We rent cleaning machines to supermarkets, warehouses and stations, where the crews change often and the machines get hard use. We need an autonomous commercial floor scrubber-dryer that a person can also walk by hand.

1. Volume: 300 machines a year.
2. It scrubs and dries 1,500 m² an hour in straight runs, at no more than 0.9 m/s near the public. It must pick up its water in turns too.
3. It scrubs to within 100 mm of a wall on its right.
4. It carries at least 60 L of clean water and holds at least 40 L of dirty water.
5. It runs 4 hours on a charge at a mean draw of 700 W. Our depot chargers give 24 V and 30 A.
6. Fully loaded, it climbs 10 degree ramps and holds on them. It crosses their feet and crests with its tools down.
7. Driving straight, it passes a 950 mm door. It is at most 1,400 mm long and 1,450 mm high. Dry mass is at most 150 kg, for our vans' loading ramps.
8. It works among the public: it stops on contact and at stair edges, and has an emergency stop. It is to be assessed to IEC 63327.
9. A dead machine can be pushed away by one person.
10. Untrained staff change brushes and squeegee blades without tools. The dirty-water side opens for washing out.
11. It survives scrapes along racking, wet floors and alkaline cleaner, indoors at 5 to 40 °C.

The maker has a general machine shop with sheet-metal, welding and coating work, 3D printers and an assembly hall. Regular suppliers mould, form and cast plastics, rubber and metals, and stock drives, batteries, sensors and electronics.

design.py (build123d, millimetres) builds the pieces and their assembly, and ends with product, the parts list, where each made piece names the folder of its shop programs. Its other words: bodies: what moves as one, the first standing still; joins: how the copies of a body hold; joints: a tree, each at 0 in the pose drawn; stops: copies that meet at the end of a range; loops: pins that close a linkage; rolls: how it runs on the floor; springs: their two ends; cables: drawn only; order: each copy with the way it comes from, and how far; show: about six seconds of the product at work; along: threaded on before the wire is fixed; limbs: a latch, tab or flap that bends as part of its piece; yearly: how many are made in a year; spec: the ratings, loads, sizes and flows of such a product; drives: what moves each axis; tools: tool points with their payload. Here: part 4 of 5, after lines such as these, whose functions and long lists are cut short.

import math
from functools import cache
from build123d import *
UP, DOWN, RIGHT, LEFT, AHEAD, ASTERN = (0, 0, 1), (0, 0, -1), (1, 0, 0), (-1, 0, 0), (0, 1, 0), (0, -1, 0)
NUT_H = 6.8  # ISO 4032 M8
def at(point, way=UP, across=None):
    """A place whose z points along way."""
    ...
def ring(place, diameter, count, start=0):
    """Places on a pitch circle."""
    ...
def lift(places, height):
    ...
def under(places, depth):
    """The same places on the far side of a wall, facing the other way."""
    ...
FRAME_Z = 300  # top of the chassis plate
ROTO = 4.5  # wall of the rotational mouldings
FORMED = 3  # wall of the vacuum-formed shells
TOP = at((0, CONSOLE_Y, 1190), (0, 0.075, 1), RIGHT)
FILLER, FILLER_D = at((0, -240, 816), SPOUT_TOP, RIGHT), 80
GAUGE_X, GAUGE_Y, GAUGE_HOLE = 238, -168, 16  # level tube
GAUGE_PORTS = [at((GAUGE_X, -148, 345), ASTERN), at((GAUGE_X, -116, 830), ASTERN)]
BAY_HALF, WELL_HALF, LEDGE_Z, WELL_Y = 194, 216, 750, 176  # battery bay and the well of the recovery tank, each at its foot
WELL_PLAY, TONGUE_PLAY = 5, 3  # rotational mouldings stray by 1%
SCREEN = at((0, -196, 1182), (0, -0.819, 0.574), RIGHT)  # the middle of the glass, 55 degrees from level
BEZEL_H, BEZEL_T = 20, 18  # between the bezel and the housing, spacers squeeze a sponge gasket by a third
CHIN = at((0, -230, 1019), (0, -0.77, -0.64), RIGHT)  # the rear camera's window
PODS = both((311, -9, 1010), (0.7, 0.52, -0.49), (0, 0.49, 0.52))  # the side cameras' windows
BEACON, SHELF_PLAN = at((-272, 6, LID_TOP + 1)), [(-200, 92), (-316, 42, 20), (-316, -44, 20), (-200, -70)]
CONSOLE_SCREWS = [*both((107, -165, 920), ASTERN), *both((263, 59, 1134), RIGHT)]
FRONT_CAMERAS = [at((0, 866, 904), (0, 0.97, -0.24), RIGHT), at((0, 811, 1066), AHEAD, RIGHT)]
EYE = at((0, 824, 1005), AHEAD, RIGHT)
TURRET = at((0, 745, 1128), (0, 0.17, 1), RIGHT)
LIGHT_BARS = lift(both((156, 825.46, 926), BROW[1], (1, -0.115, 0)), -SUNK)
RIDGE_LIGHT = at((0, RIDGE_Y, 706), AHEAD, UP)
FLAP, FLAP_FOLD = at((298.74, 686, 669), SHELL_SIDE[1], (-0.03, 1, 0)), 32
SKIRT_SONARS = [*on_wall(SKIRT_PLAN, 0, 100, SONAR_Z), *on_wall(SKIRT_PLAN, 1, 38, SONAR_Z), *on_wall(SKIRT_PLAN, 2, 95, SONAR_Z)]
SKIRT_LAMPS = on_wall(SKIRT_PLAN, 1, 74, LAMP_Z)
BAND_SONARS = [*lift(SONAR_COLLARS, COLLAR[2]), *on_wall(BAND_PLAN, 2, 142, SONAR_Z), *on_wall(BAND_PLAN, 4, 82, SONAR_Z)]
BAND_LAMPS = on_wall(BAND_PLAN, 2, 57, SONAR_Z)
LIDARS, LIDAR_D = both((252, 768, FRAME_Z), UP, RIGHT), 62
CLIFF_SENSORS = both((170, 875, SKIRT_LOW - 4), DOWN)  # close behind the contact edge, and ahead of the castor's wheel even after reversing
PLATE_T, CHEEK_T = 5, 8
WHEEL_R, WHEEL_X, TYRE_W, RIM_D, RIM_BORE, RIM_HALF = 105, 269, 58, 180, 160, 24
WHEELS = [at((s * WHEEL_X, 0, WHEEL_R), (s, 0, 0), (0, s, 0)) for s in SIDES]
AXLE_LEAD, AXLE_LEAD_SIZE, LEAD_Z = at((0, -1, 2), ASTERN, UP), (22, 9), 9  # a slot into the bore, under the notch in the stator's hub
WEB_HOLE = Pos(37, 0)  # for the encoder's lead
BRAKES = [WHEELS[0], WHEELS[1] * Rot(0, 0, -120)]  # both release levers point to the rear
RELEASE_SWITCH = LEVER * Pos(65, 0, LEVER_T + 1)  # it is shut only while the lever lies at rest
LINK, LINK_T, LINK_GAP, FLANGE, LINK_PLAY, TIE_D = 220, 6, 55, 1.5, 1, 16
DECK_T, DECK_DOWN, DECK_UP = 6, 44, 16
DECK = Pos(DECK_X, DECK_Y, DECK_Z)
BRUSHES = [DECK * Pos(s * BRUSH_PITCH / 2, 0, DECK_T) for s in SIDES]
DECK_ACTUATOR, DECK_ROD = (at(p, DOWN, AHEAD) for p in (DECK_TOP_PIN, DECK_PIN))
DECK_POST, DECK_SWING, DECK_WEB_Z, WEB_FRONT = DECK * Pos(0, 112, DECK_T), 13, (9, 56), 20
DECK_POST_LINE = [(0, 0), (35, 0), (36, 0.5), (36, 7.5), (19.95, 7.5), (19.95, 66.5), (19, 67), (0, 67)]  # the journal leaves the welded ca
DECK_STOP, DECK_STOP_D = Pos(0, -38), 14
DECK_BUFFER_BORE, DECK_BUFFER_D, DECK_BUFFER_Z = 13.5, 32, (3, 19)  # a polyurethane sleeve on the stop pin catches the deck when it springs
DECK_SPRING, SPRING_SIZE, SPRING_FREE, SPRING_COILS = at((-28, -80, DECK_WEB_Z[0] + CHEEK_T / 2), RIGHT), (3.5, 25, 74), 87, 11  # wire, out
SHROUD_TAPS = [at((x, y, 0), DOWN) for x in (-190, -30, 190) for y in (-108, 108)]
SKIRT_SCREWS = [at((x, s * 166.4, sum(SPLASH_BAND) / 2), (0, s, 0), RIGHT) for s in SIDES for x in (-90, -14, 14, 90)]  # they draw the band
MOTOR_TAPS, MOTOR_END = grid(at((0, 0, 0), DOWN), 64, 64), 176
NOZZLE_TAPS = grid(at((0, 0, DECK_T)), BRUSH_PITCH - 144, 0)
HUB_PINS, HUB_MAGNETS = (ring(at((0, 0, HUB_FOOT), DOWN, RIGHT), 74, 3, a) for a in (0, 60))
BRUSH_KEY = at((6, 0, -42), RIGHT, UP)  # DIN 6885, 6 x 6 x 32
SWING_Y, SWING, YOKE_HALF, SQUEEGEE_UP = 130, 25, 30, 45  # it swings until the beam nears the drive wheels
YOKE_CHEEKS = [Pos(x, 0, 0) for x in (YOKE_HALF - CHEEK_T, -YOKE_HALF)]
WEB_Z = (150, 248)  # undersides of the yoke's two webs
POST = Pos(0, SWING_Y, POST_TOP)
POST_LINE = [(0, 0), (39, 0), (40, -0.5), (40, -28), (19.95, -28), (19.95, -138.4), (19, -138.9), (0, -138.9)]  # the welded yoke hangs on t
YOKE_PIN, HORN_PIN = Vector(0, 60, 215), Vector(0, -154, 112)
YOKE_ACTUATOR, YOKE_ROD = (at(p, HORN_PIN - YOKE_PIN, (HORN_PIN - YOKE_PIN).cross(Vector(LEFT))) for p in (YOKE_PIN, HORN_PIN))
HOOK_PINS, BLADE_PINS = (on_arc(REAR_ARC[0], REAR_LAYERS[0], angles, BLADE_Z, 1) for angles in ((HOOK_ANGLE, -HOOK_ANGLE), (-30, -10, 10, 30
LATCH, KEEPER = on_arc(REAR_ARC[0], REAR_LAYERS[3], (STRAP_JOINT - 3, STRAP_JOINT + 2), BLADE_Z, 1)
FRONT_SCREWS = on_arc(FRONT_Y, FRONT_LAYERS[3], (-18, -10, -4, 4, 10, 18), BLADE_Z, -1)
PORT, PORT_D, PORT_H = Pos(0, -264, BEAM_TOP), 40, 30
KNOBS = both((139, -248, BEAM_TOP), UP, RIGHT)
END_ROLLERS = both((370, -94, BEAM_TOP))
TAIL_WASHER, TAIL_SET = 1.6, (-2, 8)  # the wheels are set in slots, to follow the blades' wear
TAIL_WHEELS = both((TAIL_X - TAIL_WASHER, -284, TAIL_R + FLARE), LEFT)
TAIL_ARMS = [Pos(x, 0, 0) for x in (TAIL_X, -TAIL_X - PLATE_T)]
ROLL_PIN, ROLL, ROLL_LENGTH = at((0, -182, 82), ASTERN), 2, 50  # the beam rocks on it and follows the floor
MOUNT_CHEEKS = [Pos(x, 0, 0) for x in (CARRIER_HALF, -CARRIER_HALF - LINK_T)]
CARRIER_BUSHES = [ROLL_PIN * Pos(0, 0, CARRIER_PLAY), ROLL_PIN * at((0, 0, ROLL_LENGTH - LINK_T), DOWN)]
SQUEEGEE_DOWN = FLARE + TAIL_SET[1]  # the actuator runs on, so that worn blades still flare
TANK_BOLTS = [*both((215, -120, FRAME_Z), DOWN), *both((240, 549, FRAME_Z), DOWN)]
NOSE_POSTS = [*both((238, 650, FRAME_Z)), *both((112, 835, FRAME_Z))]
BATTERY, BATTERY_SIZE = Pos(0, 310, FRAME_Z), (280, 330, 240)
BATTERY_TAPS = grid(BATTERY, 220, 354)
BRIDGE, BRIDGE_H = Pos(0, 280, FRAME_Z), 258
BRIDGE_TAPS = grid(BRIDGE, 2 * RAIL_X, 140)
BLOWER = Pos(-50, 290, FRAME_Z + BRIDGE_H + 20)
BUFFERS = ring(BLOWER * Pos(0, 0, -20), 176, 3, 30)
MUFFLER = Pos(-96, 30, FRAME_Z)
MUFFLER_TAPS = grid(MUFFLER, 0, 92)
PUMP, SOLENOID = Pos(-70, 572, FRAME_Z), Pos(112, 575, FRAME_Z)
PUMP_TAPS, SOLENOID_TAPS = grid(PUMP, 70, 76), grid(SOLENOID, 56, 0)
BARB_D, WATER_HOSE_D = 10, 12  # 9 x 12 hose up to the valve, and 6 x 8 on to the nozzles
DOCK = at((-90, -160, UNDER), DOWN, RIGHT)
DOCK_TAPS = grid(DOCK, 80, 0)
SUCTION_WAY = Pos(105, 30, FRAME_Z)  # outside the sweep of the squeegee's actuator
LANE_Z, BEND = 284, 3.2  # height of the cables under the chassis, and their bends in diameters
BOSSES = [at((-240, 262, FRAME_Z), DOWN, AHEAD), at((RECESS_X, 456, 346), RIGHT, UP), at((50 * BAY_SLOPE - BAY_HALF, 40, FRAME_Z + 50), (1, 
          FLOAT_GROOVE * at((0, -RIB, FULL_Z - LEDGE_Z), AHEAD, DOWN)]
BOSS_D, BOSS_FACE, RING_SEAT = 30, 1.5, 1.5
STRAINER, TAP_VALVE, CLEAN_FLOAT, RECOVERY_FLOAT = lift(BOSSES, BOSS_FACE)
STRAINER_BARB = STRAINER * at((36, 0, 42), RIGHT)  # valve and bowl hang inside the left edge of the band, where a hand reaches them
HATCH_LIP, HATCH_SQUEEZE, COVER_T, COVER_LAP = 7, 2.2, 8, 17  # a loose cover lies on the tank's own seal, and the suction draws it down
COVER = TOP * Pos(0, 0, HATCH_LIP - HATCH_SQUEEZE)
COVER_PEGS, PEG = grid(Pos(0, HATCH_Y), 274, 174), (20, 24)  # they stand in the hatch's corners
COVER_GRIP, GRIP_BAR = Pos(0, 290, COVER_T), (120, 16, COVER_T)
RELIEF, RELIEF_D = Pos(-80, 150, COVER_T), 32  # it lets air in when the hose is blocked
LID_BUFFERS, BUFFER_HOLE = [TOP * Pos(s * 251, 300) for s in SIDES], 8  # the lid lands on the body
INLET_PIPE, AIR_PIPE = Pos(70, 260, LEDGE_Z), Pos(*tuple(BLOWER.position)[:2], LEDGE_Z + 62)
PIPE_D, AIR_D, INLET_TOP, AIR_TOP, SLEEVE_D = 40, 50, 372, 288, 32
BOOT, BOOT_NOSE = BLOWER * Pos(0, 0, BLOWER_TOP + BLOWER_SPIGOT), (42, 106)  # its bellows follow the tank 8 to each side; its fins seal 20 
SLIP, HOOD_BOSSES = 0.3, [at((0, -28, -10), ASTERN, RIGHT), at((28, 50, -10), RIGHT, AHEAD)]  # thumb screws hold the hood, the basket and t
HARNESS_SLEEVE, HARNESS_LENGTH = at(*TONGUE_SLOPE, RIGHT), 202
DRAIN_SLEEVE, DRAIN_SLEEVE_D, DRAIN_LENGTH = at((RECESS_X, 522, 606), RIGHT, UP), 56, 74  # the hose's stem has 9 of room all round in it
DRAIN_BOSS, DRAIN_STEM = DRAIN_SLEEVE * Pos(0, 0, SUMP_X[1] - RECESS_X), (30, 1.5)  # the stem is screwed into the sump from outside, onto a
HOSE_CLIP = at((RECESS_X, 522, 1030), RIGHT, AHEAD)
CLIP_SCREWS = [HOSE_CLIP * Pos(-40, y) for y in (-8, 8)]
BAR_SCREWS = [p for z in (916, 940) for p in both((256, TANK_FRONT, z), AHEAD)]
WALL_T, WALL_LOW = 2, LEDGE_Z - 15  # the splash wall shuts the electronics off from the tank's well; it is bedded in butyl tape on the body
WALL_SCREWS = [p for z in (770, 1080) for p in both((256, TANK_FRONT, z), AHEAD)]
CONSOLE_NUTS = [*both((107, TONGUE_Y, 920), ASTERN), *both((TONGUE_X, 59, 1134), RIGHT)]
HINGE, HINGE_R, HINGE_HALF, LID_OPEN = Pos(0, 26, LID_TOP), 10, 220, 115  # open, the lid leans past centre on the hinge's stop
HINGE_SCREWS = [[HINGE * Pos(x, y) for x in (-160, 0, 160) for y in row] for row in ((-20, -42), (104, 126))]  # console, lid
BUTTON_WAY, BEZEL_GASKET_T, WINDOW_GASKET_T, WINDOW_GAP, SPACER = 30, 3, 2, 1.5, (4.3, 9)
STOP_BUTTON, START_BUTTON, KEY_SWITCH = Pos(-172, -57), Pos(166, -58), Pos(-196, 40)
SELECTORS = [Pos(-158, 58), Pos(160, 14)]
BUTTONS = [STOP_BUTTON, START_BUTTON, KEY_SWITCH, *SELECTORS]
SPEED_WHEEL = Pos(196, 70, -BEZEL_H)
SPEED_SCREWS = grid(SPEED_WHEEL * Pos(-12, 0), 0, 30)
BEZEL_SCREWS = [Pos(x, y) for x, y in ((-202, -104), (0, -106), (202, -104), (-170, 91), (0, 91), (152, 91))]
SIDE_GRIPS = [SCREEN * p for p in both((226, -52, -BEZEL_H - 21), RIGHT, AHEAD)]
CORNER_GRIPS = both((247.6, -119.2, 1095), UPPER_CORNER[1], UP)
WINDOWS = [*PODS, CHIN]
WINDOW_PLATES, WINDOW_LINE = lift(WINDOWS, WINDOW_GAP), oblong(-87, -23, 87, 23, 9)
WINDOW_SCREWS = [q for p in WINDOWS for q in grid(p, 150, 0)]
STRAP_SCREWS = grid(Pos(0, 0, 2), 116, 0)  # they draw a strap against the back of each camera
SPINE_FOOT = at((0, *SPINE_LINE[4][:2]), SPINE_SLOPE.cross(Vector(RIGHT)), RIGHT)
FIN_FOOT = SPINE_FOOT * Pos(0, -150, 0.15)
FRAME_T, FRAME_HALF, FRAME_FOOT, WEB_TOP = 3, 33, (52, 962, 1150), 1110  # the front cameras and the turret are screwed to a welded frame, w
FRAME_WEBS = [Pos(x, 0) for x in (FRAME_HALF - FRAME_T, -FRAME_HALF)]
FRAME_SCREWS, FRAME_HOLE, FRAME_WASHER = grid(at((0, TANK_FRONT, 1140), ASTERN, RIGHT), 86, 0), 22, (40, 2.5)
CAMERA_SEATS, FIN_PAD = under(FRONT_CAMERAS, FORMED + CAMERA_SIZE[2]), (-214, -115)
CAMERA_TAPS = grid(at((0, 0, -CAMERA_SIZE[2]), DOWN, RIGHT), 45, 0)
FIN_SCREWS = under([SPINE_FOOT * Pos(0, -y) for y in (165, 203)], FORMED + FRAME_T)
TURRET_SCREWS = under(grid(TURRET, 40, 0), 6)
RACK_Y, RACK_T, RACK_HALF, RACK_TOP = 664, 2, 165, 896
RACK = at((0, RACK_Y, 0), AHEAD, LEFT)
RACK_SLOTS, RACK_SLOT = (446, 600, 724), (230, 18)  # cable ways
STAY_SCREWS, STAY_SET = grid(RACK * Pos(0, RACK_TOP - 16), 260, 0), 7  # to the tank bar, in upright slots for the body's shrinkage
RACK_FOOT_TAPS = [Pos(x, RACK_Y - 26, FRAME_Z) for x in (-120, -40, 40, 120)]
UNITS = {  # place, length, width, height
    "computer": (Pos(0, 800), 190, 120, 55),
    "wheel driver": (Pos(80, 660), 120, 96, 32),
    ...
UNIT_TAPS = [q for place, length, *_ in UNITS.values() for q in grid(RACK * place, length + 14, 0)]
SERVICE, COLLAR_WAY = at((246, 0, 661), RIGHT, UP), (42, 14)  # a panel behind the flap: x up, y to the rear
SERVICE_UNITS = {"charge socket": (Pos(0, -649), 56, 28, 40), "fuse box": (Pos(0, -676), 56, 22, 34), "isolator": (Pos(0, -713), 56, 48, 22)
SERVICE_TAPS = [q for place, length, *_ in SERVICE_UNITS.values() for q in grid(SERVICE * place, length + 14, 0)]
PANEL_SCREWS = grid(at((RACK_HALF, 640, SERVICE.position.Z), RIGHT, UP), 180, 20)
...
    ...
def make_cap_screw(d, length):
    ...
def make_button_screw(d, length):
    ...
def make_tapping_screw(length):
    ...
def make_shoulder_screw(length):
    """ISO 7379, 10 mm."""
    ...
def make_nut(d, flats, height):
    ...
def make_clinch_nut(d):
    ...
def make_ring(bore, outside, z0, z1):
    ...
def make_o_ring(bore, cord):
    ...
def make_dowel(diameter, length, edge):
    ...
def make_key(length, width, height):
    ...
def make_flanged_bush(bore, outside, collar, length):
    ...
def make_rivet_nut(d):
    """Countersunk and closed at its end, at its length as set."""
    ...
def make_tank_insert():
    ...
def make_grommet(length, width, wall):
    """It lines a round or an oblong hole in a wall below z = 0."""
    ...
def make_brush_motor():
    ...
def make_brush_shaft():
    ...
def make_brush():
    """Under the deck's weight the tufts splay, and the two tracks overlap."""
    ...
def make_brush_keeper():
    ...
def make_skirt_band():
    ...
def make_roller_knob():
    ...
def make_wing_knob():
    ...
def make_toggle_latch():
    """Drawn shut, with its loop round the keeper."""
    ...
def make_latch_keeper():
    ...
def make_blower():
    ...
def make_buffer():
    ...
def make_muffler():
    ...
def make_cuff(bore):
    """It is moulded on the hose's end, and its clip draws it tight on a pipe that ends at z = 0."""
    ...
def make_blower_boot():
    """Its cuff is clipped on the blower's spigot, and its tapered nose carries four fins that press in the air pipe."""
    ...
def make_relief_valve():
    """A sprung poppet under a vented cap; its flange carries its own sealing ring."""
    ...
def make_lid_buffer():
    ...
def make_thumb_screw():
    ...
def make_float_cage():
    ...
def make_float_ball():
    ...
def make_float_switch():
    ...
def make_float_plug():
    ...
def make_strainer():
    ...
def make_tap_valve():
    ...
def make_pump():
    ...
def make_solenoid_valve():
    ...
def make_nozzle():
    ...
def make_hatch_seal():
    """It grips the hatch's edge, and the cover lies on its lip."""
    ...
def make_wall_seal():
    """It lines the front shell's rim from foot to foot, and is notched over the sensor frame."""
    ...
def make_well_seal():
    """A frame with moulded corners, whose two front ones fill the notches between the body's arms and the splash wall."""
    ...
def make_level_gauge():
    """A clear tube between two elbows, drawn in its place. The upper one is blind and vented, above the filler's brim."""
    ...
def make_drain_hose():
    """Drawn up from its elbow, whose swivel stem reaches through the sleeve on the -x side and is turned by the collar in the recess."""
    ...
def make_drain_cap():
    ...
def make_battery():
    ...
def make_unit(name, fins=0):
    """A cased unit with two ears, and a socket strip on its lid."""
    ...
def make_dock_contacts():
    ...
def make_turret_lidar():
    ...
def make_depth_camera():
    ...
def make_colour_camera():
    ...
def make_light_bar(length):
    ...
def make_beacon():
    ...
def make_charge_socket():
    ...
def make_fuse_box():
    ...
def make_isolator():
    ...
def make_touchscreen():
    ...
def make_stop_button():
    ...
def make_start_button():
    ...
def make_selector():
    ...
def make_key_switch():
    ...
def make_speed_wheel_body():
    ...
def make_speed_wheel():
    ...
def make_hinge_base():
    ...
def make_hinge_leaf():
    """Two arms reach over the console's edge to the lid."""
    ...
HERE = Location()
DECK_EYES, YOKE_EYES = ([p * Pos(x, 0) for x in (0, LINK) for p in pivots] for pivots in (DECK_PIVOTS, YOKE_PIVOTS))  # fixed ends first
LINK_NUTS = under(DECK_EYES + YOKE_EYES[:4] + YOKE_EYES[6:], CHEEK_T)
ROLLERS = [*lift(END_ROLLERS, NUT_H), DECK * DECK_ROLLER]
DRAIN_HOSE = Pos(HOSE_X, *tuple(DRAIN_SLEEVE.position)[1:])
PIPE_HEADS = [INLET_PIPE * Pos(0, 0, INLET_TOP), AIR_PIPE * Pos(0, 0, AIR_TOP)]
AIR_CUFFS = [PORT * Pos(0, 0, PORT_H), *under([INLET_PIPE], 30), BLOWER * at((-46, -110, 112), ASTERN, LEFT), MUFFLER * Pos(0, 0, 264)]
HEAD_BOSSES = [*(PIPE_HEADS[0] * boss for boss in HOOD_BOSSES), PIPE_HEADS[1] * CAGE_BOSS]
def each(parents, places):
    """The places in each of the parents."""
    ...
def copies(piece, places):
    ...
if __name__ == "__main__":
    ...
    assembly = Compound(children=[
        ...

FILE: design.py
        *copies(make_flanged_bush(20.04, 23, 30, CHEEK_T), each([DECK_POST], [Pos(0, 0, DECK_WEB_Z[0] - FLANGE), at((0, 0, DECK_WEB_Z[1] + CHEEK_T + FLANGE), DOWN)])),  # Deck bush
        DECK_POST * make_deck_post(),  # Deck post-1
        DECK_POST * at((0, 0, -DECK_T), DOWN) * make_cap_screw(10, 20),  # Deck screw-1
        DECK_POST * Pos(0, 0, DECK_POST_LINE[-1][1]) * make_ring(8.4, 30, 0, 2.5),  # Deck washer-1
        DECK_POST * Pos(0, 0, DECK_POST_LINE[-1][1] + 2.5) * make_button_screw(8, 16),  # Swing screw-1
        DECK_POST * DECK_STOP * make_deck_stop(),  # Deck stop-1
        DECK_POST * DECK_STOP * make_ring(DECK_BUFFER_BORE, DECK_BUFFER_D, *DECK_BUFFER_Z),  # Deck buffer-1
        DECK_POST * make_spring_seat(),  # Spring seat-1
        DECK_POST * DECK_SPRING * make_deck_spring(),  # Deck spring-1
        DECK * make_deck_shroud(),  # Deck shroud-1
        *copies(make_button_screw(5, 8), each([DECK], lift(SHROUD_TAPS, FORMED))),  # Shroud screw
        *copies(make_splash_skirt(), ring(DECK, 0, 2)),  # Splash skirt
        DECK * make_skirt_band(),  # Skirt band-1
        *copies(make_rivet_nut(4), each([DECK], SKIRT_SCREWS)),  # Skirt nut
        *copies(make_ring(4.3, 9, 0, 0.8), each([DECK], lift(SKIRT_SCREWS, 3.4))),  # Skirt washer
        *copies(make_button_screw(4, 16), each([DECK], lift(SKIRT_SCREWS, 4.2))),  # Skirt screw
        *copies(make_brush_motor(), BRUSHES),  # Brush motor
        *copies(make_brush_shaft(), BRUSHES),  # Brush shaft
        *copies(make_cap_screw(6, 16), each(BRUSHES, lift(MOTOR_TAPS, DECK_T))),  # Motor screw
        *copies(make_key(32, 6, 6), each(BRUSHES, [BRUSH_KEY])),  # Brush key
        *copies(make_brush_hub(), BRUSHES),  # Brush hub
        *copies(make_ring(6.6, 24, -70, -68), BRUSHES),  # Hub washer
        *copies(make_cap_screw(6, 16), each(BRUSHES, [at((0, 0, -70), DOWN)])),  # Hub screw
        *copies(make_dowel(8, 20, 0.8), each(BRUSHES, lift(HUB_PINS, -10))),  # Drive pin
        *copies(make_dowel(15, 5, 0.15), each(BRUSHES, lift(HUB_MAGNETS, -5))),  # Hub magnet
        *copies(make_brush(), BRUSHES),  # Brush
        *copies(make_brush_keeper(), BRUSHES),  # Brush keeper
        *copies(make_nozzle(), each([DECK], NOZZLE_TAPS)),  # Nozzle
        *copies(make_guide_roller(), ROLLERS),  # Guide roller
        *copies(make_shoulder_screw(20), ROLLERS[:2]),  # Roller screw
        ROLLERS[2] * make_roller_knob(),  # Roller knob-1
        under(ROLLERS, DECK_T)[2] * make_nut(8, 13, 4),  # Roller nut-1
        *copies(make_nut(10, 16, 5), each([DECK], under(NOZZLE_TAPS, DECK_T)) + under(CLIFF_SENSORS, 4)),  # Fitting nut
        POST * make_swing_post(),  # Swing post-1
        POST * Pos(0, 0, CHEEK_T + PLATE_T) * make_cap_screw(10, 30),  # Post screw-1
        POST * Pos(0, 0, POST_LINE[-1][1]) * make_ring(8.4, 30, -2.5, 0),  # Post washer-1
        POST * at((0, 0, POST_LINE[-1][1] - 2.5), DOWN) * make_button_screw(8, 16),  # Yoke screw-1
        *copies(make_flanged_bush(20.04, 23, 30, CHEEK_T), [Pos(0, SWING_Y, WEB_Z[0] - FLANGE), at((0, SWING_Y, WEB_Z[1] + CHEEK_T + FLANGE), DOWN)]),  # Yoke bush
        *copies(make_yoke_cheek(), YOKE_CHEEKS),  # Yoke cheek
        HERE * make_lower_web(),  # Lower web-1
        HERE * make_upper_web(),  # Upper web-1
        HERE * make_yoke_lug(),  # Yoke lug-1
        HERE * make_mount_plate(),  # Mount plate-1
        HERE * make_front_lug(),  # Front lug-1
        HERE * make_rear_lug(),  # Rear lug-1
        ROLL_PIN * make_shoulder_screw(ROLL_LENGTH),  # Roll screw-1
        *copies(make_carrier_web(), [at(bush.position + Plane(bush).z_dir * (FLANGE + LINK_T * k), ASTERN, RIGHT) for k, bush in enumerate(CARRIER_BUSHES)]),  # Carrier web
        *copies(make_flanged_bush(10.04, 12, 18, LINK_T), CARRIER_BUSHES),  # Carrier bush
        *copies(make_mount_cheek(), MOUNT_CHEEKS),  # Mount cheek
        *copies(make_ring(8.4, 24, -2, 0), YOKE_EYES[4:]),  # Mount washer
        HERE * make_lift_horn(),  # Lift horn-1
        HERE * make_beam_plate(),  # Beam plate-1
        HERE * make_rear_wall(),  # Rear wall-1
        HERE * make_front_wall(),  # Front wall-1
        HERE * make_rear_strap(),  # Rear strap-1
        HERE * make_latch_strap(),  # Latch strap-1
        LATCH * make_toggle_latch(),  # Toggle latch-1
        KEEPER * make_latch_keeper(),  # Latch keeper-1
        *copies(make_dowel(5, 12, 0.5), HOOK_PINS),  # Hook pin
        *copies(make_dowel(5, 8, 0.5), BLADE_PINS),  # Blade pin
        HERE * make_front_strap(),  # Front strap-1
        PORT * make_hose_port(),  # Hose port-1
        *copies(make_tail_arm(), TAIL_ARMS),  # Tail arm
        HERE * make_rear_blade(),  # Rear blade-1
        HERE * make_front_blade(),  # Front blade-1
        *copies(make_thumb_screw(), FRONT_SCREWS),  # Blade screw
        *copies(make_tail_wheel(), TAIL_WHEELS),  # Tail wheel
        *copies(make_shoulder_screw(20), TAIL_WHEELS),  # Tail screw
        *copies(make_ring(8.4, 16, 0, TAIL_WASHER), lift(TAIL_WHEELS, -TAIL_WASHER)),  # Tail washer
        *copies(make_nut(8, 13, 4), under(TAIL_WHEELS, TAIL_WASHER + PLATE_T)),  # Tail nut
        *copies(make_nut(8, 13, NUT_H), END_ROLLERS + under(KNOBS, PLATE_T)),  # Beam nut
        *copies(make_wing_knob(), lift(KNOBS, PLATE_T)),  # Wing knob
        BATTERY * make_battery(),  # Battery-1
        *copies(make_cap_screw(5, 8), lift(BATTERY_TAPS, 3)),  # Battery screw
        BRIDGE * make_blower_bridge(),  # Blower bridge-1
        *copies(make_cap_screw(5, 8), lift(BRIDGE_TAPS, 3)),  # Bridge screw
        *copies(make_clinch_nut(6), under(BUFFERS, 3)),  # Buffer nut
        *copies(make_buffer(), BUFFERS),  # Buffer
        BLOWER * make_blower(),  # Blower-1
        *copies(make_button_screw(6, 10), lift(BUFFERS, 24)),  # Blower screw
        *copies(make_cuff(PIPE_D), AIR_CUFFS),  # Air cuff
        BOOT * make_blower_boot(),  # Blower boot-1
        MUFFLER * make_muffler(),  # Muffler-1
        PUMP * make_pump(),  # Pump-1
        SOLENOID * make_solenoid_valve(),  # Solenoid valve-1
        DOCK * make_dock_contacts(),  # Dock contacts-1
        *copies(make_cap_screw(5, 8), lift(MUFFLER_TAPS + SOLENOID_TAPS, 3)),  # Unit screw
        *copies(make_cap_screw(4, 8), lift(DOCK_TAPS + PUMP_TAPS, 4)),  # Foot screw
        HERE * make_clean_tank(),  # Clean tank-1
        HERE * make_upper_body(),  # Upper body-1
        *copies(make_tank_insert(), TANK_BOLTS),  # Tank nut
        *copies(make_ring(8.4, 21, 0, 4), lift(TANK_BOLTS, PLATE_T)),  # Tank washer
        *copies(make_cap_screw(8, 25), lift(TANK_BOLTS, PLATE_T + 4)),  # Tank screw

        *copies(make_rivet_nut(6), CONSOLE_NUTS),  # Console nut
        *copies(make_rivet_nut(4), BODY_NUTS[1][0]),  # Body nut
        *copies(make_rivet_nut(4), HOUSING_NUTS[0][0]),  # Housing nut
        *copies(make_rivet_nut(4), LID_NUTS[0][0]),  # Lid nut
        *copies(make_tank_boss(), BOSSES),  # Tank boss
        *copies(make_o_ring(20, 2), lift(BOSSES, BOSS_FACE - RING_SEAT / 2)),  # Boss ring
        *copies(make_grommet(GAUGE_HOLE, GAUGE_HOLE, ROTO), GAUGE_PORTS),  # Gauge grommet
        HARNESS_SLEEVE * make_harness_sleeve(),  # Harness sleeve-1
        DRAIN_SLEEVE * make_drain_sleeve(),  # Drain sleeve-1
        DRAIN_SLEEVE * make_ring(DRAIN_STEM[0] - 5, DRAIN_SLEEVE_D - 4, -36, -16),  # Drain packing-1
        HERE * make_level_gauge(),  # Level gauge-1
        FILLER * make_fill_cap(),  # Fill cap-1
        STRAINER * make_strainer(),  # Strainer-1
        TAP_VALVE * make_tap_valve(),  # Tap valve-1
        *copies(make_float_switch(), [CLEAN_FLOAT, RECOVERY_FLOAT]),  # Float switch
        *copies(make_float_plug(), [CLEAN_FLOAT, RECOVERY_FLOAT]),  # Float plug
        DRAIN_HOSE * make_drain_hose(),  # Drain hose-1
        DRAIN_HOSE * make_drain_cap(),  # Drain cap-1
        HOSE_CLIP * make_hose_clip(),  # Hose clip-1
        *copies(make_button_screw(4, 16), lift(CLIP_SCREWS, 4)),  # Clip screw
        HERE * make_recovery_tank(),  # Recovery tank-1
        INLET_PIPE * make_standpipe(),  # Standpipe-1
        AIR_PIPE * make_air_pipe(),  # Air pipe-1
        DRAIN_BOSS * make_drain_boss(),  # Drain boss-1
        DRAIN_BOSS * Pos(0, 0, BOSS_FACE - RING_SEAT / 2) * make_o_ring(30, 2),  # Drain ring-1
        PIPE_HEADS[0] * make_inlet_hood(),  # Inlet hood-1
        PIPE_HEADS[0] * make_debris_basket(),  # Debris basket-1
        PIPE_HEADS[1] * make_float_cage(),  # Float cage-1
        PIPE_HEADS[1] * Pos(0, 64, -61) * make_float_ball(),  # Float ball-1
        *copies(make_ring(4, 5, -6, 0), HEAD_BOSSES[:2]),  # Hood insert
        *copies(make_thumb_screw(), [boss * Pos(0, 0, out) for boss, out in zip(HEAD_BOSSES, (4, 3 + SLIP, 4))]),  # Thumb screw
        TOP * make_hatch_seal(),  # Hatch seal-1
        COVER * make_hatch_cover(),  # Hatch cover-1
        *copies(make_cover_peg(), each([COVER], COVER_PEGS)),  # Cover peg
        COVER * COVER_GRIP * make_cover_grip(),  # Cover grip-1
        COVER * RELIEF * make_relief_valve(),  # Relief valve-1
        COVER * RELIEF * make_ring(RELIEF_D, 42, -COVER_T - 7, -COVER_T),  # Relief nut-1
        HERE * make_well_seal(),  # Well seal-1
        *copies(make_lid_buffer(), LID_BUFFERS),  # Lid buffer
        HERE * make_tank_bar(),  # Tank bar-1
        *copies(make_button_screw(4, 16), lift(BAR_SCREWS, WALL_T + RACK_T)),  # Bar screw
        HERE * make_splash_wall(),  # Splash wall-1
        *copies(make_button_screw(4, 12), lift(WALL_SCREWS, WALL_T)),  # Wall screw
        HERE * make_wall_seal(),  # Wall seal-1
        HERE * make_lid(),  # Lid-1
        HINGE * make_hinge_base(),  # Hinge base-1
        HINGE * make_hinge_leaf(),  # Hinge leaf-1
        *copies(make_button_screw(4, 12), lift(HINGE_SCREWS[0] + HINGE_SCREWS[1], 2.5)),  # Hinge screw
        HERE * make_console_housing(),  # Console housing-1
        *copies(make_console_sleeve(), CONSOLE_SCREWS),  # Console sleeve
        *copies(make_ring(13, 32, 0, TONGUE_PLAY + 1), CONSOLE_NUTS),  # Console pad
        *copies(make_button_screw(6, 45), lift(CONSOLE_SCREWS, 1.5)),  # Console screw
        SCREEN * make_screen_bezel(),  # Screen bezel-1
        SCREEN * make_bezel_gasket(),  # Bezel gasket-1
        *copies(make_ring(*SPACER, -BEZEL_H, -BEZEL_T), each([SCREEN], BEZEL_SCREWS)),  # Bezel spacer
        *copies(make_button_screw(4, 20), each([SCREEN], lift(BEZEL_SCREWS, -12))),  # Bezel screw
        SCREEN * make_touchscreen(),  # Touchscreen-1
        SCREEN * STOP_BUTTON * make_stop_button(),  # Stop button-1
        SCREEN * START_BUTTON * make_start_button(),  # Start button-1
        SCREEN * KEY_SWITCH * make_key_switch(),  # Key switch-1
        *copies(make_selector(), each([SCREEN], SELECTORS)),  # Selector
        *copies(make_ring(22, 29, -10, -4), each([SCREEN], BUTTONS)),  # Switch nut
        SCREEN * SPEED_WHEEL * make_speed_wheel_body(),  # Speed wheel body-1
        SCREEN * SPEED_WHEEL * at((0, 0, 18), RIGHT) * make_speed_wheel(),  # Speed wheel-1
        *copies(make_button_screw(4, 16), each([SCREEN], lift(SPEED_SCREWS, 4))),  # Speed screw
        *copies(make_side_grip(), SIDE_GRIPS),  # Side grip
        *copies(make_corner_grip(), CORNER_GRIPS),  # Corner grip
        *copies(make_camera_plate(), WINDOW_PLATES),  # Camera plate
        *copies(make_camera_gasket(), WINDOW_PLATES),  # Camera gasket
        *copies(make_ring(*SPACER, 0, WINDOW_GAP), WINDOW_SCREWS),  # Window spacer
        *copies(make_button_screw(4, 16), lift(WINDOW_SCREWS, WINDOW_GAP + 2)),  # Window screw
        *copies(make_camera_strap(), WINDOWS),  # Camera strap
        *copies(make_button_screw(3, 30), each(WINDOW_PLATES, STRAP_SCREWS)),  # Strap screw
        *copies(make_depth_camera(), WINDOWS + lift(FRONT_CAMERAS, -FORMED)),  # Depth camera
        BEACON * make_beacon(),  # Beacon-1
        BEACON * Pos(0, 0, -ROTO) * make_ring(20, 27, -6, 0),  # Beacon nut-1
        HERE * make_rack(),  # Rack-1
        *copies(make_grommet(*RACK_SLOT, RACK_T), [RACK * Pos(0, z) for z in RACK_SLOTS]),  # Slot grommet
        *copies(make_cap_screw(5, 8), lift(RACK_FOOT_TAPS, RACK_T)),  # Rack screw
        RACK * UNITS["computer"][0] * make_unit("computer", 10),  # Computer-1
        RACK * UNITS["wheel driver"][0] * make_unit("wheel driver", 8),  # Wheel driver-1
        RACK * UNITS["cleaning driver"][0] * make_unit("cleaning driver", 8),  # Cleaning driver-1
        RACK * UNITS["safety relay"][0] * make_unit("safety relay"),  # Safety relay-1
        RACK * UNITS["converter"][0] * make_unit("converter", 4),  # Converter-1
        RACK * UNITS["contactor"][0] * make_unit("contactor"),  # Contactor-1
        RACK * UNITS["fuse"][0] * make_unit("fuse"),  # Fuse-1
        RACK * UNITS["precharge"][0] * make_unit("precharge"),  # Precharge-1
        *copies(make_button_screw(4, 6), lift(UNIT_TAPS, 2)),  # Rack unit screw
        *copies(make_clinch_nut(4), under(UNIT_TAPS, RACK_T)),  # Rack nut
        HERE * make_service_panel(),  # Service panel-1
        *copies(make_button_screw(4, 6), lift(PANEL_SCREWS, RACK_T)),  # Panel screw
        *copies(make_clinch_nut(4), under(PANEL_SCREWS, RACK_T)),  # Panel nut
        SERVICE * SERVICE_UNITS["charge socket"][0] * make_charge_socket(),  # Charge socket-1
        SERVICE * SERVICE_UNITS["fuse box"][0] * make_fuse_box(),  # Fuse box-1
        SERVICE * SERVICE_UNITS["isolator"][0] * make_isolator(),  # Isolator-1
        *copies(make_button_screw(4, 6), lift(SERVICE_TAPS, 2)),  # Service screw
        *copies(make_clinch_nut(4), under(SERVICE_TAPS, RACK_T)),  # Service nut
        *copies(make_button_screw(4, 6), STAY_SCREWS),  # Stay screw
        *copies(make_clinch_nut(4), under(STAY_SCREWS, 2 * RACK_T)),  # Stay nut
        BOARD * make_control_board(),  # Control board-1
        *copies(make_ring(3, STANDOFF_D, 0, 10), lift(BOARD_TAPS, -RACK_T)),  # Standoff
        *copies(make_button_screw(3, 6), lift(BOARD_TAPS, 9.6)),  # Board screw
        HERE * make_front_shell(),  # Front shell-1
        HERE * make_shell_floor(),  # Shell floor-1
        *copies(make_ring(6, 7, -8, 0), lift(NOSE_POSTS, 64)),  # Shell insert
        *copies(make_cap_screw(6, 70), under(NOSE_POSTS, PLATE_T)),  # Shell screw
        HERE * make_mask(),  # Mask-1
        HERE * make_spine_cap(),  # Spine cap-1
        FIN_FOOT * make_lidar_fin(),  # Lidar fin-1
        *copies(make_tapping_screw(16), FIN_SCREWS),  # Fin screw
        HERE * make_frame_foot(),  # Frame foot-1
        *copies(make_frame_web(), FRAME_WEBS),  # Frame web
        *copies(make_camera_seat(), CAMERA_SEATS),  # Camera seat
        SPINE_FOOT * make_fin_pad(),  # Fin pad-1
        *copies(make_cap_screw(3, 8), each(lift(FRONT_CAMERAS, -FORMED), lift(CAMERA_TAPS, FRAME_T))),  # Camera screw
        *copies(make_clinch_nut(6), under(FRAME_SCREWS, WALL_T + FRAME_T)),  # Frame nut
        *copies(make_ring(6.4, FRAME_WASHER[0], 0, FRAME_WASHER[1]), FRAME_SCREWS),  # Frame washer
        *copies(make_button_screw(6, 12), lift(FRAME_SCREWS, FRAME_WASHER[1])),  # Frame screw
        TURRET * make_turret_lidar(),  # Turret lidar-1
        *copies(make_cap_screw(3, 12), TURRET_SCREWS),  # Turret screw
        EYE * make_colour_camera(),  # Colour camera-1
        *copies(make_light_bar(80), LIGHT_BARS),  # Brow light
        RIDGE_LIGHT * make_light_bar(262),  # Ridge light-1
        FLAP * make_charge_flap(),  # Charge flap-1
    ])

# ---------------------------------------------------------------- Product

STEEL, ALUMINIUM, ALUMINIUM_SHEET = "mild steel S235", "aluminium 6061-T6", "aluminium 5052-H32"
STAINLESS_SHEET, STAINLESS_BAR, STAINLESS = "stainless steel 304", "stainless steel 303", "stainless steel"
GREY, GREY_PAINT, BLACK, GLOSS, TREAD, LIGHT = "#bdbcc3 plastic", "#bdbcc3 paint", "#1e1e20 paint", "#0c0c0e paint", "#8f8f8e plastic", "#7cc4f2 plastic"
PITCH = {3: 0.5, 4: 0.7, 5: 0.8, 6: 1, 8: 1.25, 10: 1.5, 16: 1.5}
BRAKE = "enclosed spring-applied brake 32 N m, 24 V 25 W, IP66, with a latching hand release and a safety switch that opens when it is released"
ACTUATOR = "electric linear actuator 24 V 3 A, 750 N, 15 mm/s, stroke 100, self-locking, adjustable end switches"
STRAP_LATCH = "weld-on toggle latch 50 x 18 with its keeper, adjustable, 1,000 N"
LID_HINGE = "soft-close damped torque hinge 440 mm, for lids of 6 to 9 N m, with a stop at 115 degrees"  # the lid's weight shuts it on its buffers
COUNT = {
    "Rail": 2, "Wheel bracket": 2, "Gusset": 2, "Castor cheek": 2, "Deck hanger": 2, "Castor screw": 4, "Large grommet": 3, "Small grommet": 2, "Band screw": 4,
    "Nose post": 4, "Sonar": 12, "Lamp": 4, "Cliff sensor": 2, "Planar lidar": 2, "Lidar screw": 4, "Axle": 2, "Axle screw": 8, "Axle key": 2, "Stator": 2, "Rotor": 2,
    "Axle circlip": 2, "Encoder head": 2, "Encoder ring": 2, "Inboard inner ring": 2, "Inboard outer ring": 2, "Outboard inner ring": 2, "Outboard outer ring": 2,
    "Shaft seal": 2, "Rim": 2, "Tyre": 2, "Inner cover": 2, "Outer cover": 2, "Cover screw": 32, "Brake pin": 6, "Brake body": 2, "Brake disc": 2, "Brake screw": 6,
    "Link": 8, "Deck tie": 2, "Squeegee tie": 2, "Link bush": 16, "Link screw": 16, "Link nut": 14, "Actuator housing": 2, "Actuator rod": 2, "Lift pin": 3,
    "Pin clip": 4, "Deck cheek": 2, "Shroud screw": 6, "Brush motor": 2, "Brush shaft": 2, "Motor screw": 8, "Brush key": 2, "Brush hub": 2, "Hub washer": 2,
    "Hub screw": 2, "Drive pin": 6, "Hub magnet": 6, "Brush": 2, "Brush keeper": 2, "Nozzle": 2, "Guide roller": 3, "Roller screw": 2, "Fitting nut": 4,
    "Yoke bush": 2, "Yoke cheek": 2, "Mount cheek": 2, "Tail arm": 2, "Blade screw": 6, "Tail wheel": 2, "Tail screw": 2, "Tail nut": 2, "Beam nut": 4, "Wing knob": 2,
    "Battery screw": 4, "Bridge screw": 4, "Buffer nut": 3, "Buffer": 3, "Blower screw": 3, "Air cuff": 4, "Unit screw": 4, "Foot screw": 6, "Tank nut": 4,
    "Tank screw": 4, "Console nut": 4, "Body nut": 10, "Housing nut": 20, "Lid nut": 6, "Tank boss": 4, "Boss ring": 4, "Gauge grommet": 2, "Float switch": 2,
    "Clip screw": 2, "Hood insert": 2, "Thumb screw": 3, "Bar screw": 4, "Hinge screw": 12, "Console sleeve": 4, "Console screw": 4, "Bezel screw": 6, "Selector": 2,
    "Switch nut": 5, "Speed screw": 2, "Side grip": 2, "Corner grip": 2, "Camera plate": 3, "Window screw": 6, "Depth camera": 5, "Slot grommet": 3, "Rack screw": 4,
    "Rack unit screw": 16, "Rack nut": 16, "Stay screw": 2, "Stay nut": 2, "Standoff": 4, "Board screw": 4, "Shell insert": 4, "Shell screw": 4, "Fin screw": 2,
    "Turret screw": 2, "Brow light": 2, "Cover circlip": 2, "Cover ring": 4, "Axle gland": 2, "Brake lever": 2, "Brake seal": 2, "Splash skirt": 2, "Carrier web": 2,
    "Carrier bush": 2, "Mount washer": 4, "Hook pin": 2, "Blade pin": 4, "Tail washer": 2, "Castor rib": 2, "Bumper stay": 2, "Rear screw": 2, "Rear nut": 2,
    "Sonar collar": 2, "Tank washer": 4, "Wall screw": 4, "Console pad": 4, "Camera strap": 3, "Strap screw": 6, "Frame web": 2, "Camera seat": 2, "Camera screw": 4,
    "Frame nut": 2, "Frame washer": 2, "Frame screw": 2, "Panel screw": 4, "Panel nut": 4, "Service screw": 6, "Service nut": 6, "Release switch": 2, "Deck lug": 2, "Deck bush": 2,
    "Skirt nut": 8, "Skirt washer": 8, "Skirt screw": 8, "Float plug": 2, "Cover peg": 4, "Lid buffer": 2, "Bezel spacer": 6, "Camera gasket": 3, "Window spacer": 6,
}


def made(name, material, finish, **more):
    return {name: {"folder": name.lower().replace(" ", "_"), "material": material, "finish": finish, **more}}


def bought(what, finish=None, **more):
    return {"bought": what, **({"finish": finish} if finish else {}), **more}


def stud(d, pitch, end):
    return {"male": True, "d": d, "pitch": pitch, "from": [0, 0, 0], "to": [0, 0, end]}


def tapped(places, d, depth):
    return [{"male": False, "d": d, "pitch": PITCH[d], "from": list(p.position), "to": list((p * Pos(0, 0, -depth)).position)} for p in places]


def of(name, *numbers):
    """Copies of a piece: those numbered, or all."""
    return [f"{name}-{k}" for k in numbers or range(1, COUNT.get(name, 1) + 1)]


def every(*names):
    return [copy for name in names for copy in of(name)]


def share(k, *names):
    """The k-th half of the copies of pieces that come in pairs of sets."""
    return [copy for name in names for copy in of(name)[(k - 1) * COUNT[name] // 2:k * COUNT[name] // 2]]


def joined(how, base, *groups):
    return [[copy, base, how] for group in groups for copy in group]


def way_of(place):
    return [round(v, 4) for v in Plane(place).z_dir]


def put(group, way=None, travel=None):
    step = {"put": [group] if isinstance(group, str) else group}
    return step if way is None else {**step, "from": way_of(way) if isinstance(way, Location) else list(way), "travel": travel}


def fit(names, places, travel=40):
    """One step a copy, each along the z of its place."""
    return [put(name, place, travel) for name, place in zip(names, places)]


def group(name, *steps):
    return {"group": name, "steps": [s for step in steps for s in (step if isinstance(step, list) else [step])]}


def hinge(name, on, moves, place, axis=None, **more):
    return {"name": name, "type": "hinge", "on": on, "moves": moves, "at": list(place.position), "axis": list(axis or way_of(place)), **more}


def slide(name, place, pin, **more):
    return {"name": name, "type": "slide", "on": name + " housing", "moves": name + " rod", "at": list(pin), "axis": way_of(place), **more}


def loop(a, b, place):
    return {"between": [a, b], "at": list(place.position), "axis": list(RIGHT)}


def arm(k):
    """The k-th welded arm with its bushes: 1 and 2 carry the deck, 3 and 4 the squeegee."""
    first = 2 * k - 1 + (4 if k > 2 else 0)
    return of("Link", 2 * k - 1, 2 * k), of("Deck tie", k) if k < 3 else of("Squeegee tie", k - 2), of("Link bush", first, first + 1, first + 4, first + 5)


def arm_steps(k):
    links, tie, bushes = arm(k)
    return group(f"arm {k}", put(tie), put(links[0], RIGHT, 30), put(links[1], LEFT, 30), put(bushes[::2], LEFT, 20), put(bushes[1::2], RIGHT, 20))


def pivots(k):
    """The four screws and lock nuts on the chassis (0), the deck (1), the yoke (2) or the squeegee (3)."""
    return [copy for name in ("Link screw", "Link nut") for copy in of(name)[4 * k:4 * k + 4]]


def pivot_steps(k):
    return fit(pivots(k), (DECK_EYES + YOKE_EYES)[4 * k:4 * k + 4], 28) + fit(pivots(k)[4:], LINK_NUTS[4 * k:], 8)


def wheel_steps(k):
    out, back, mine = way_of(WHEELS[k - 1]), way_of(WHEELS[2 - k]), lambda *names: share(k, *names)
    screws, rings = mine("Cover screw"), mine("Cover ring")
    return [group(f"rim {k}", put(mine("Rim")), {**put(mine("Tyre")), "in_place": "poured"}, put(mine("Rotor"), out, 60)),  # the tyre is compression moulded on the rim
            group(f"cover {k}", put(mine("Outer cover")), put([rings[1], *mine("Outboard inner ring", "Outboard outer ring")], back, 25)),
            group(f"wheel {k}", put(mine("Inner cover")), put(mine("Brake pin"), back, 25), put(mine("Shaft seal"), back, 20), put(mine("Inboard inner ring", "Inboard outer ring"), out, 25),
                  put(mine("Cover circlip"), out, 20), put([rings[0], *mine("Encoder ring")], out, 20), put(mine("Axle"), back, 130), put(mine("Axle key"), UP, 100), put(f"@stator {k}", out, 70),
                  put(mine("Axle circlip"), out, 30), put(mine("Axle gland"), back, 20), put(f"@rim {k}", out, 90), put(screws[:8], back, 20), put(f"@cover {k}", out, 30), put(screws[8:], out, 20)),
            put(mine("Brake body", "Brake disc", "Brake lever", "Release switch"), out, 150), put(mine("Brake screw"), back, 30), put(mine("Brake seal"), out, 100), put(f"@wheel {k}", out, 150), put(mine("Axle screw"), back, 30)]


def cable(d, *corners, finish="black rubber"):
    """A cable or hose through corners, bent at BEND diameters; a body's name holds for the corners after it."""
    points, bodies, body = [], [], "frame"
    for corner in corners:
        if isinstance(corner, str):
            body = corner
        else:
            points.append(corner.position if isinstance(corner, Location) else Vector(corner))
            bodies.append(body)
    legs = [b - a for a, b in zip(points, points[1:])]
    backs = [0, *(BEND * d * math.tan(math.radians(a.get_angle(b)) / 2) for a, b in zip(legs, legs[1:])), 0]
    through = []
    for k, leg in enumerate(legs):
        way, fits = leg.normalized(), leg.length / (backs[k] + backs[k + 1] + 1)
        ends = [(k, backs[k] * min(fits, 1)), (k + 1, -backs[k + 1] * min(fits, 1))]
        through += [[bodies[i], [round(v, 2) for v in points[i] + way * s], [round(v, 3) for v in way]] for i, s in (ends if fits > 1 else ends[k == len(legs) - 1:][:1])]
    return {"d": d, "finish": finish, "through": through}


def back_of(place, *depths, x=0):
    return [place * Pos(x, 0, -depth) for depth in depths]


def plug(unit, along=0):
    """A socket of the board, or a place on a unit's socket strip."""
    if unit in BOARD_PLUGS:
        return (BOARD * Pos(*BOARD_PLUGS[unit], 1.6)).position
    place, _, width, height = UNITS[unit]
    return (RACK * place * Pos(-along, 8 - width / 2, height + 8)).position


def into(socket, y):
    return (socket.X, y, socket.Z), socket


def jumper(d, a, b, y, **more):
    return cable(d, *into(a, y)[::-1], *into(b, y), **more)


def collar(unit, up, reach):
    """Out of the back of a unit on the service panel."""
    return back_of(SERVICE * SERVICE_UNITS[unit][0], 8, reach, x=up)


def to_rack(d, unit, up, reach, y, socket):
    start, turn = collar(unit, up, reach)
    return cable(d, start, turn, (turn.position.X, y, turn.position.Z), *into(socket, y), finish=RED)


def riser(x, y, socket, z=LANE_Z):
    """Up through one of the ways in front of the rack."""
    return (x, y, z), (x, y, FRAME_Z + 50), *into(socket, y)


def by_slot(x, slot, y, socket):
    """From the bay through one of the rack's slots."""
    return (x, RACK_Y - 30, RACK_SLOTS[slot]), (x, y, RACK_SLOTS[slot]), *into(socket, y)


def console_lead(d, k, x, slot, y, socket, *start, radius=8):
    """From the console down the k-th place in the sleeve, and on under the recovery tank."""
    place = HARNESS_SLEEVE * (Rot(0, 0, 360 / 7 * k) * Pos(radius, 0) if k else HERE)
    aside = place.position - HARNESS_SLEEVE.position
    lane = [Vector(-160, along, LEDGE_Z - 40) + aside for along in (130, 560)]
    return cable(d, *start, place * Pos(0, 0, 36), place * Pos(0, 0, -270), *lane, *(by_slot(x, slot, y, socket) if slot else ((x, 540, socket.Z), socket)))


def chained(d, places, depth, reach):
    """Links from the back of each fitting to the next."""
    return [cable(d, *back_of(a, depth, reach, x=3), *back_of(b, reach, depth, x=-3)) for a, b in zip(places, places[1:])]


def side_cables(k, s):
    """The cables of the right (0, 1) or the left side (1, -1)."""
    side, front_sonar = ("right", "left")[k], SKIRT_SONARS[4 + k]
    bus = [BAND_SONARS[k], BAND_LAMPS[k], BAND_SONARS[2 + k], BAND_SONARS[4 + k], SKIRT_SONARS[k], SKIRT_SONARS[2 + k], SKIRT_LAMPS[k], front_sonar]
    motor = (BRUSHES[k] * Pos(25, MOTOR_END, 37)).position
    return [
        cable(7, WHEELS[k] * Pos(0, -28, LEAD_Z), WHEELS[k] * Pos(0, 0, LEAD_Z), (s * 132, 0, WHEEL_R), (s * 132, 56, 170), (s * 132, 56, LANE_Z), *riser(s * 132, 772, plug("wheel driver", s * 36))),
        cable(3, *(WHEELS[k] * p for p in (*lift([WEB_HOLE], -10), *lift([WEB_HOLE], LEAD_Z), Pos(30, -35, LEAD_Z), Pos(10, -35, LEAD_Z)))),
        cable(4, (s * 215, 65, WHEEL_R), (s * 215, 100, WHEEL_R), (s * 141, 100, 200), (s * 141, 100, LANE_Z + 6), (s * 141, 730, LANE_Z + 6), *riser(s * 128, 784, plug(side + " brake"), LANE_Z + 6)),
        cable(3.5, BRAKES[k] * RELEASE_SWITCH * Pos(22, 0, 8), (s * 216, -90, 185), (s * 216, 110, 200), (s * 141, 110, 215), (s * 141, 110, LANE_Z), (s * 141, 730, LANE_Z),
              *riser(s * 108, 766, plug("safety relay", 31 + 6 * k))),
        cable(8, "deck", motor, motor + (0, 50, 0), "frame", (s * 121, 640, 170), (s * 121, 690, LANE_Z - 8), *riser(s * 121, 764, plug("cleaning driver", 36 * k), LANE_Z - 8)),
        cable(5, LIDARS[k], LIDARS[k] * Pos(0, 0, -56), (s * 200, 824, 244), (s * 130, 824, 244), *riser(s * 122, 792, plug("computer", s * 80), 252)),
        *chained(3.5, bus, 18, 32),
        cable(3.5, *back_of(front_sonar, 18, 30, x=10), (s * 100, 858, 280), *riser(s * 108, 790, plug(side + " bus"), 280)),
        cable(3, *back_of(CLIFF_SENSORS[k], 10, 50), (s * 140, 824, 170), *riser(s * 114, 797, plug(side + " cliff"), 210)),
        console_lead(4, 3 * k or 6, s * 30, 2, 745, plug("computer", s * 62), *back_of(PODS[k], 20, 62), (s * 236, -70, 1098), (s * 60, -112, 1098)),
    ]


# Supply rails
#   24 V battery, 120 Ah: the key switch turns its output on and off; 100 A fuse, then the isolator behind the flap; 25 mm2.
#     It is charged at 30 A from the dock contacts or the socket, which are dead until a charger is on.
#   24 V steady, from the isolator through a 10 A fuse, looped on at the converter: converter 5 A, safety relay and contactor 1 A, control board's logic and lamps 1 A.
#   24 V switched, from the contactor: wheel driver 30 A (80 A peak), cleaning driver 34 A, control board's outputs and brakes 10 A through a 15 A fuse.
#     The precharge fills it through a 5 A fuse, only while the safety relay enables it; at 90% it closes the contactor and opens its own relay.
#     On the board, behind 12 A: valve and pump 1.1 A on a 2 A fuse, light bars 0.2 A on 1 A, beacon and sounder 0.13 A on 0.5 A; the lifts' bridges limit themselves to 3.2 A.
#   24 V brakes, 2.1 A, from the switched rail through a 3.15 A fuse and a 6 A contact of the safety relay, with nothing on it but the two coils: a coasting motor can't hold them open. An 18 V clamp on the board makes them close fast.
#   12 V from the converter, 10 A: computer 3 A, which feeds the lidars, the screen and, at 5 V, the cameras; the board makes its own 12 V and 5 V for sonars, cliff sensors and logic.
# Loads
#   Wheel motors with Hall sensors and encoders: wheel driver, one cable each through a gland and the hollow axle.
#   Brush motors and blower: cleaning driver. Both lifts: the board's H-bridges. Brakes, pump, valve, lamps and light bars: its low-side switches.
#   Sonars and lamps: one looped bus a side to the board. Cliff sensors, floats, the console's switches and the brake rail's voltage: board inputs.
#   Beacon: the board's switched rail, so that it flashes whenever the drives are live; its sounder hangs on a low-side switch.
#   Lidars, cameras, screen and the beacon's aerial: computer. Computer, board, both drivers and the battery share a CAN bus.
# Stops
#   Stop button: the safety relay cuts the brake rail, takes torque off both drivers and drops precharge and contactor, whose mirror contacts it watches. The start button resets it.
#   Brake releases: each lever's switch has a cable to the safety relay. While either lever is set, the relay stays as after a stop and can't be reset.
#   Contact edge: the relay cuts the brake rail and the wheels' torque. It gives both back while the wheel driver allows only reverse at 0.2 m/s, so that the robot backs off.
#   Drops: the lower front camera sees the floor from 1 m ahead and slows the robot to 0.2 m/s, from which it stops in 29 of the 90 mm between the cliff sensors and the castor.
#   Limits: the wheel driver holds the robot to 0.4 m/s down ramps, 0.2 m/s in reverse, and 0.1 m/s for the first 0.3 m after reversing.
RED = "red rubber"
BATTERY_PLUGS = {x: (BATTERY * Pos(x, BATTERY_SIZE[1] / 2 + 14, 205)).position for x in (70, 12, -2, -18, -70, -84)}
PANEL = [SCREEN * p for p in (*SELECTORS, START_BUTTON)]
CABLES = [
    # power
    cable(9, BATTERY_PLUGS[70], (70, 560, 505), *by_slot(70, 0, 734, plug("fuse", 12)), finish=RED),
    to_rack(9, "isolator", -14, 40, 776, plug("fuse", -12)),
    to_rack(9, "isolator", -3, 52, 786, plug("contactor", 16)),
    to_rack(4, "fuse box", 0, 56, 744, plug("precharge", -16)),
    jumper(4, plug("contactor", -21), plug("precharge", 16), 750, finish=RED),
    jumper(8, plug("contactor", -16), plug("wheel driver", -50), 762, finish=RED),
    jumper(8, plug("contactor", -4), plug("cleaning driver", -48), 762, finish=RED),
    cable(9, BATTERY_PLUGS[-70], (-70, 540, 505), *by_slot(-18, 1, 736, plug("wheel driver", 0))),
    jumper(8, plug("wheel driver", 12), plug("cleaning driver", -36), 744),
    cable(5, *collar("isolator", 14, 26), *collar("fuse box", 14, 26)[::-1], finish=RED),
    to_rack(4, "fuse box", 7, 62, 756, plug("converter", 26)),
    jumper(4, plug("cleaning driver", -24), plug("converter", 14), 756),
    jumper(5, plug("converter", 0), plug("computer", 46), 756),
    jumper(4, plug("converter", -12), plug("safety relay", -30), 760),
    jumper(6, plug("converter", -26), plug("supply"), 728),
    to_rack(5, "fuse box", -14, 70, 764, plug("contactor", 6)),
    to_rack(4, "fuse box", -7, 64, 750, plug("switched")),
    # stops: precharge and contactor with their mirror contacts, brake rail, both drivers, and the key to the battery
    jumper(4, plug("safety relay", -16), plug("precharge", 6), 758),
    jumper(4, plug("precharge", -6), plug("contactor", -10), 756),
    jumper(4, plug("safety relay", -23), plug("brake supply"), 762, finish=RED),
    jumper(4, plug("safety relay", -8), plug("wheel driver", 42), 764),
    jumper(4, plug("safety relay", 14), plug("cleaning driver", 8), 758),
    console_lead(4, 7, -84, None, None, BATTERY_PLUGS[-84], *back_of(SCREEN * KEY_SWITCH, 42, 62)),
    # charging
    cable(9, DOCK * Pos(0, -9, 11), (-90, -60, LANE_Z), (-34, 505, LANE_Z - 10), (-34, 505, 400), (-18, 530, 505), BATTERY_PLUGS[-18]),
    cable(9, *collar("charge socket", 0, 50), (196, 594, 650), (110, 590, 560), (12, 560, 505), BATTERY_PLUGS[12]),
    # CAN bus
    jumper(4, plug("computer", -46), plug("wheel driver", -20), 744),
    jumper(4, plug("wheel driver", 50), plug("cleaning driver", -12), 732),
    jumper(4, plug("wheel driver", 24), plug("CAN"), 722),
    cable(4, BATTERY_PLUGS[-2], (-2, 540, 505), *by_slot(10, 1, 730, plug("cleaning driver", 48))),
    # drives and sensors below the chassis
    *side_cables(0, 1), *side_cables(1, -1),

    cable(5, "squeegee lift housing", YOKE_ACTUATOR * Pos(-38, 20, 31), YOKE_ACTUATOR * Pos(-38, 56, 31), "frame", (80, 70, 274), (60, 226, 274), (-70, 250, 274), (-110, 300, LANE_Z), *riser(-110, 776, plug("squeegee lift"))),
    cable(4, (110, 902, 68), (110, 780, 68), *into(plug("safety relay", 24), 780)),
    # bay
    cable(5, "deck lift housing", DECK_ACTUATOR * Pos(-38, -20, 31), DECK_ACTUATOR * Pos(-38, -42, 31), "frame", (4, 570, 430), (4, 600, 446), *by_slot(4, 0, 712, plug("deck lift"))[1:]),
    cable(4, PUMP * Pos(46, 0, 57), PUMP * Pos(46, 0, 146), *by_slot(-24, 0, 696, plug("pump"))[1:]),
    cable(4, SOLENOID * Pos(0, 0, 92), SOLENOID * Pos(0, 0, 146), *by_slot(-10, 0, 702, plug("valve"))),
    cable(8, BLOWER * Pos(0, 48, 40), BLOWER * Pos(0, 140, 40), *by_slot(-40, 1, 750, plug("cleaning driver", 18))),
    cable(3, CLEAN_FLOAT * Pos(22, 0, 14), CLEAN_FLOAT * Pos(60, 0, 14), (-168, 70, 590), (-168, 400, 590), *by_slot(-100, 1, 692, plug("clean float"))),
    cable(3, RECOVERY_FLOAT * Pos(22, 0, 14), RECOVERY_FLOAT * Pos(340, 0, 14), (-140, 520, 680), (-140, 520, 525), (-112, 520, 525), (-112, 520, 680), (-112, 560, 680), (-104, 610, 600),
          *by_slot(-104, 1, 698, plug("recovery float"))),
    # nose
    cable(5, *back_of(TURRET, 0, 110), *into(plug("computer", 0), 756)),
    cable(4, *back_of(FRONT_CAMERAS[0], 23, 84), *into(plug("computer", 10), 770)),
    cable(4, *back_of(FRONT_CAMERAS[1], 23, 70), *into(plug("computer", -10), 750)),
    cable(3, *back_of(EYE, 9, 62), *into(plug("computer", 20), 762)),
    *[cable(2.5, *back_of(place, 0, 44), *into(plug("light bars") + (3 * k - 3, 0, 0), 782)) for k, place in enumerate([LIGHT_BARS[1], RIDGE_LIGHT, LIGHT_BARS[0]])],
    # console
    console_lead(6, 0, 0, 2, 750, plug("computer", -34), *back_of(SCREEN, 28, 70)),
    console_lead(4, 4, -14, 2, 745, plug("computer", 34), *back_of(CHIN, 20, 64)),
    console_lead(3, 2, 14, 2, 740, plug("computer", -22), *back_of(BEACON, 13, 32, x=3), (-150, -20, 1215)),  # aerial
    console_lead(3, 2.5, -86, 1, 704, plug("beacon"), *back_of(BEACON, 13, 36, x=-3), (-150, -26, 1211), radius=12),
    console_lead(4, 5, 40, 1, 760, plug("safety relay", 4), *back_of(SCREEN * STOP_BUTTON, 42, 62)),
    console_lead(5, 1, -60, 1, 700, plug("panel"), *back_of(PANEL[2], 42, 66, x=3)),
    cable(3, *back_of(PANEL[2] * Pos(0, -6), 42, 60), *back_of(SCREEN * STOP_BUTTON * Pos(6, 0), 60, 42)),
    *chained(3, PANEL, 42, 56),
    cable(3, *back_of(SCREEN * SPEED_WHEEL, 0, 50, x=-12), *back_of(PANEL[1] * Pos(0, 6), 70, 42)),
    # air: squeegee, recovery tank, blower, muffler; the suction hose runs above the squeegee's links, and slides through its grommet when the tank is lifted out
    cable(PORT_D, "squeegee", PORT * Pos(0, 0, PORT_H), PORT * Pos(0, 0, 176), PORT * Pos(76, 0, 176), PORT * Pos(76, 0, 86), (45, -100, 185),
          "frame", *(SUCTION_WAY * Pos(0, 0, z) for z in (-140, 275)), INLET_PIPE * Pos(0, 0, -160), INLET_PIPE * Pos(0, 0, -30)),
    cable(PIPE_D, BLOWER * Pos(-46, -110, 112), BLOWER * Pos(-46, -260, 112), MUFFLER * Pos(0, 0, 264)),
    # water: strainer, pump, valve, nozzles; the small hoses' one-ear clips aren't drawn
    cable(WATER_HOSE_D, STRAINER_BARB, STRAINER_BARB * Pos(0, 0, 150), (-140, 484, 256), (-104, 494, 272), (-44, 503, 272), (-44, 503, 430), PUMP * Pos(-42, -14, 130), PUMP * Pos(-42, -14, 80), finish="clear"),
    cable(WATER_HOSE_D, PUMP * Pos(-42, 14, 80), PUMP * Pos(-42, 14, 122), (-36, 634, 422), (20, 647, 344), SOLENOID * Pos(0, 72, 44), SOLENOID * Pos(0, 32, 44), finish="clear"),
    *[cable(8, SOLENOID * Pos(4 * s, -32, 44), (118 + 5 * s, 515, 344), (118 + 5 * s, 515, 272), "deck", *slack, DECK * nozzle * Pos(0, 0, 70), DECK * nozzle * Pos(0, 0, 20), finish="clear")
      for s, nozzle, slack in zip((-1, 1), NOZZLE_TAPS, ([(125, 480, 272), (125, 400, 260)], [(135, 480, 272), (135, 440, 274), (68, 425, 270), (68, 358, 256)]))],
]

YOKE_STROKE, YOKE_RUN_ON = ((HORN_PIN + Vector(0, LINK - math.sqrt(LINK ** 2 - rise ** 2), rise) - YOKE_PIN).length - (HORN_PIN - YOKE_PIN).length for rise in (SQUEEGEE_UP, -SQUEEGEE_DOWN))
WHEEL_SPEED = math.degrees(800 / WHEEL_R)  # 0.8 m/s

product = {
    "name": "Autonomous floor scrubber",
    "yearly": 300,
    "pieces": {
        **made("Chassis plate", STEEL, BLACK),
        **made("Rail", STEEL, BLACK),
        **made("Wheel bracket", STEEL, BLACK),
        **made("Gusset", STEEL, BLACK),
        **made("Castor cheek", STEEL, BLACK),
        **made("Castor rib", STEEL, BLACK),
        **made("Bumper stay", STEEL, BLACK),
        **made("Castor pad", STEEL, BLACK),
        **made("Deck hanger", STEEL, BLACK),
        **made("Actuator post", STEEL, BLACK),
        **made("Stop pin", STEEL, BLACK),
        **made("Post pad", STEEL, BLACK),
        "Castor plate": bought("swivel castor, plate 90 x 104, 100 x 42 polyurethane, 150 kg", "zinc steel", grams=320, material="steel"),
        "Castor fork": bought("swivel castor, plate 90 x 104, 100 x 42 polyurethane, 150 kg", "zinc steel", grams=330, material="steel"),
        "Castor wheel": bought("swivel castor, plate 90 x 104, 100 x 42 polyurethane, 150 kg", TREAD, grams=290, material="polyurethane"),
        "Castor screw": bought("ISO7380 M8x12", STAINLESS),
        "Large grommet": bought("open rubber grommet for a 54 mm hole", "black rubber", grams=6, material="rubber EPDM"),
        "Small grommet": bought("open rubber grommet for a 30 mm hole", "black rubber", grams=3, material="rubber EPDM"),
        **made("Rear band", ALUMINIUM_SHEET, GREY_PAINT),
        **made("Band rim", ALUMINIUM_SHEET, GREY_PAINT),
        "Band screw": bought("ISO7380 M5x8", STAINLESS),
        "Rear screw": bought("ISO7380 M5x20", "blackened steel"),
        "Rear nut": bought("ISO4032 M5", "blackened steel"),
        **made("Sonar collar", "ABS", GREY),
        **made("Front skirt", "steel DC01", GREY_PAINT),
        **made("Nose plate", "steel DC01", GREY_PAINT),
        **made("Slot liner", "steel DC01", GREY_PAINT),
        **made("Nose post", STEEL, GREY_PAINT),
        **made("Bumper rail", STEEL, GREY_PAINT),
        "Contact edge": bought("safety contact edge, 8k2, formed to the nose", "#2e2e30 rubber", grams=900, material="rubber EPDM"),
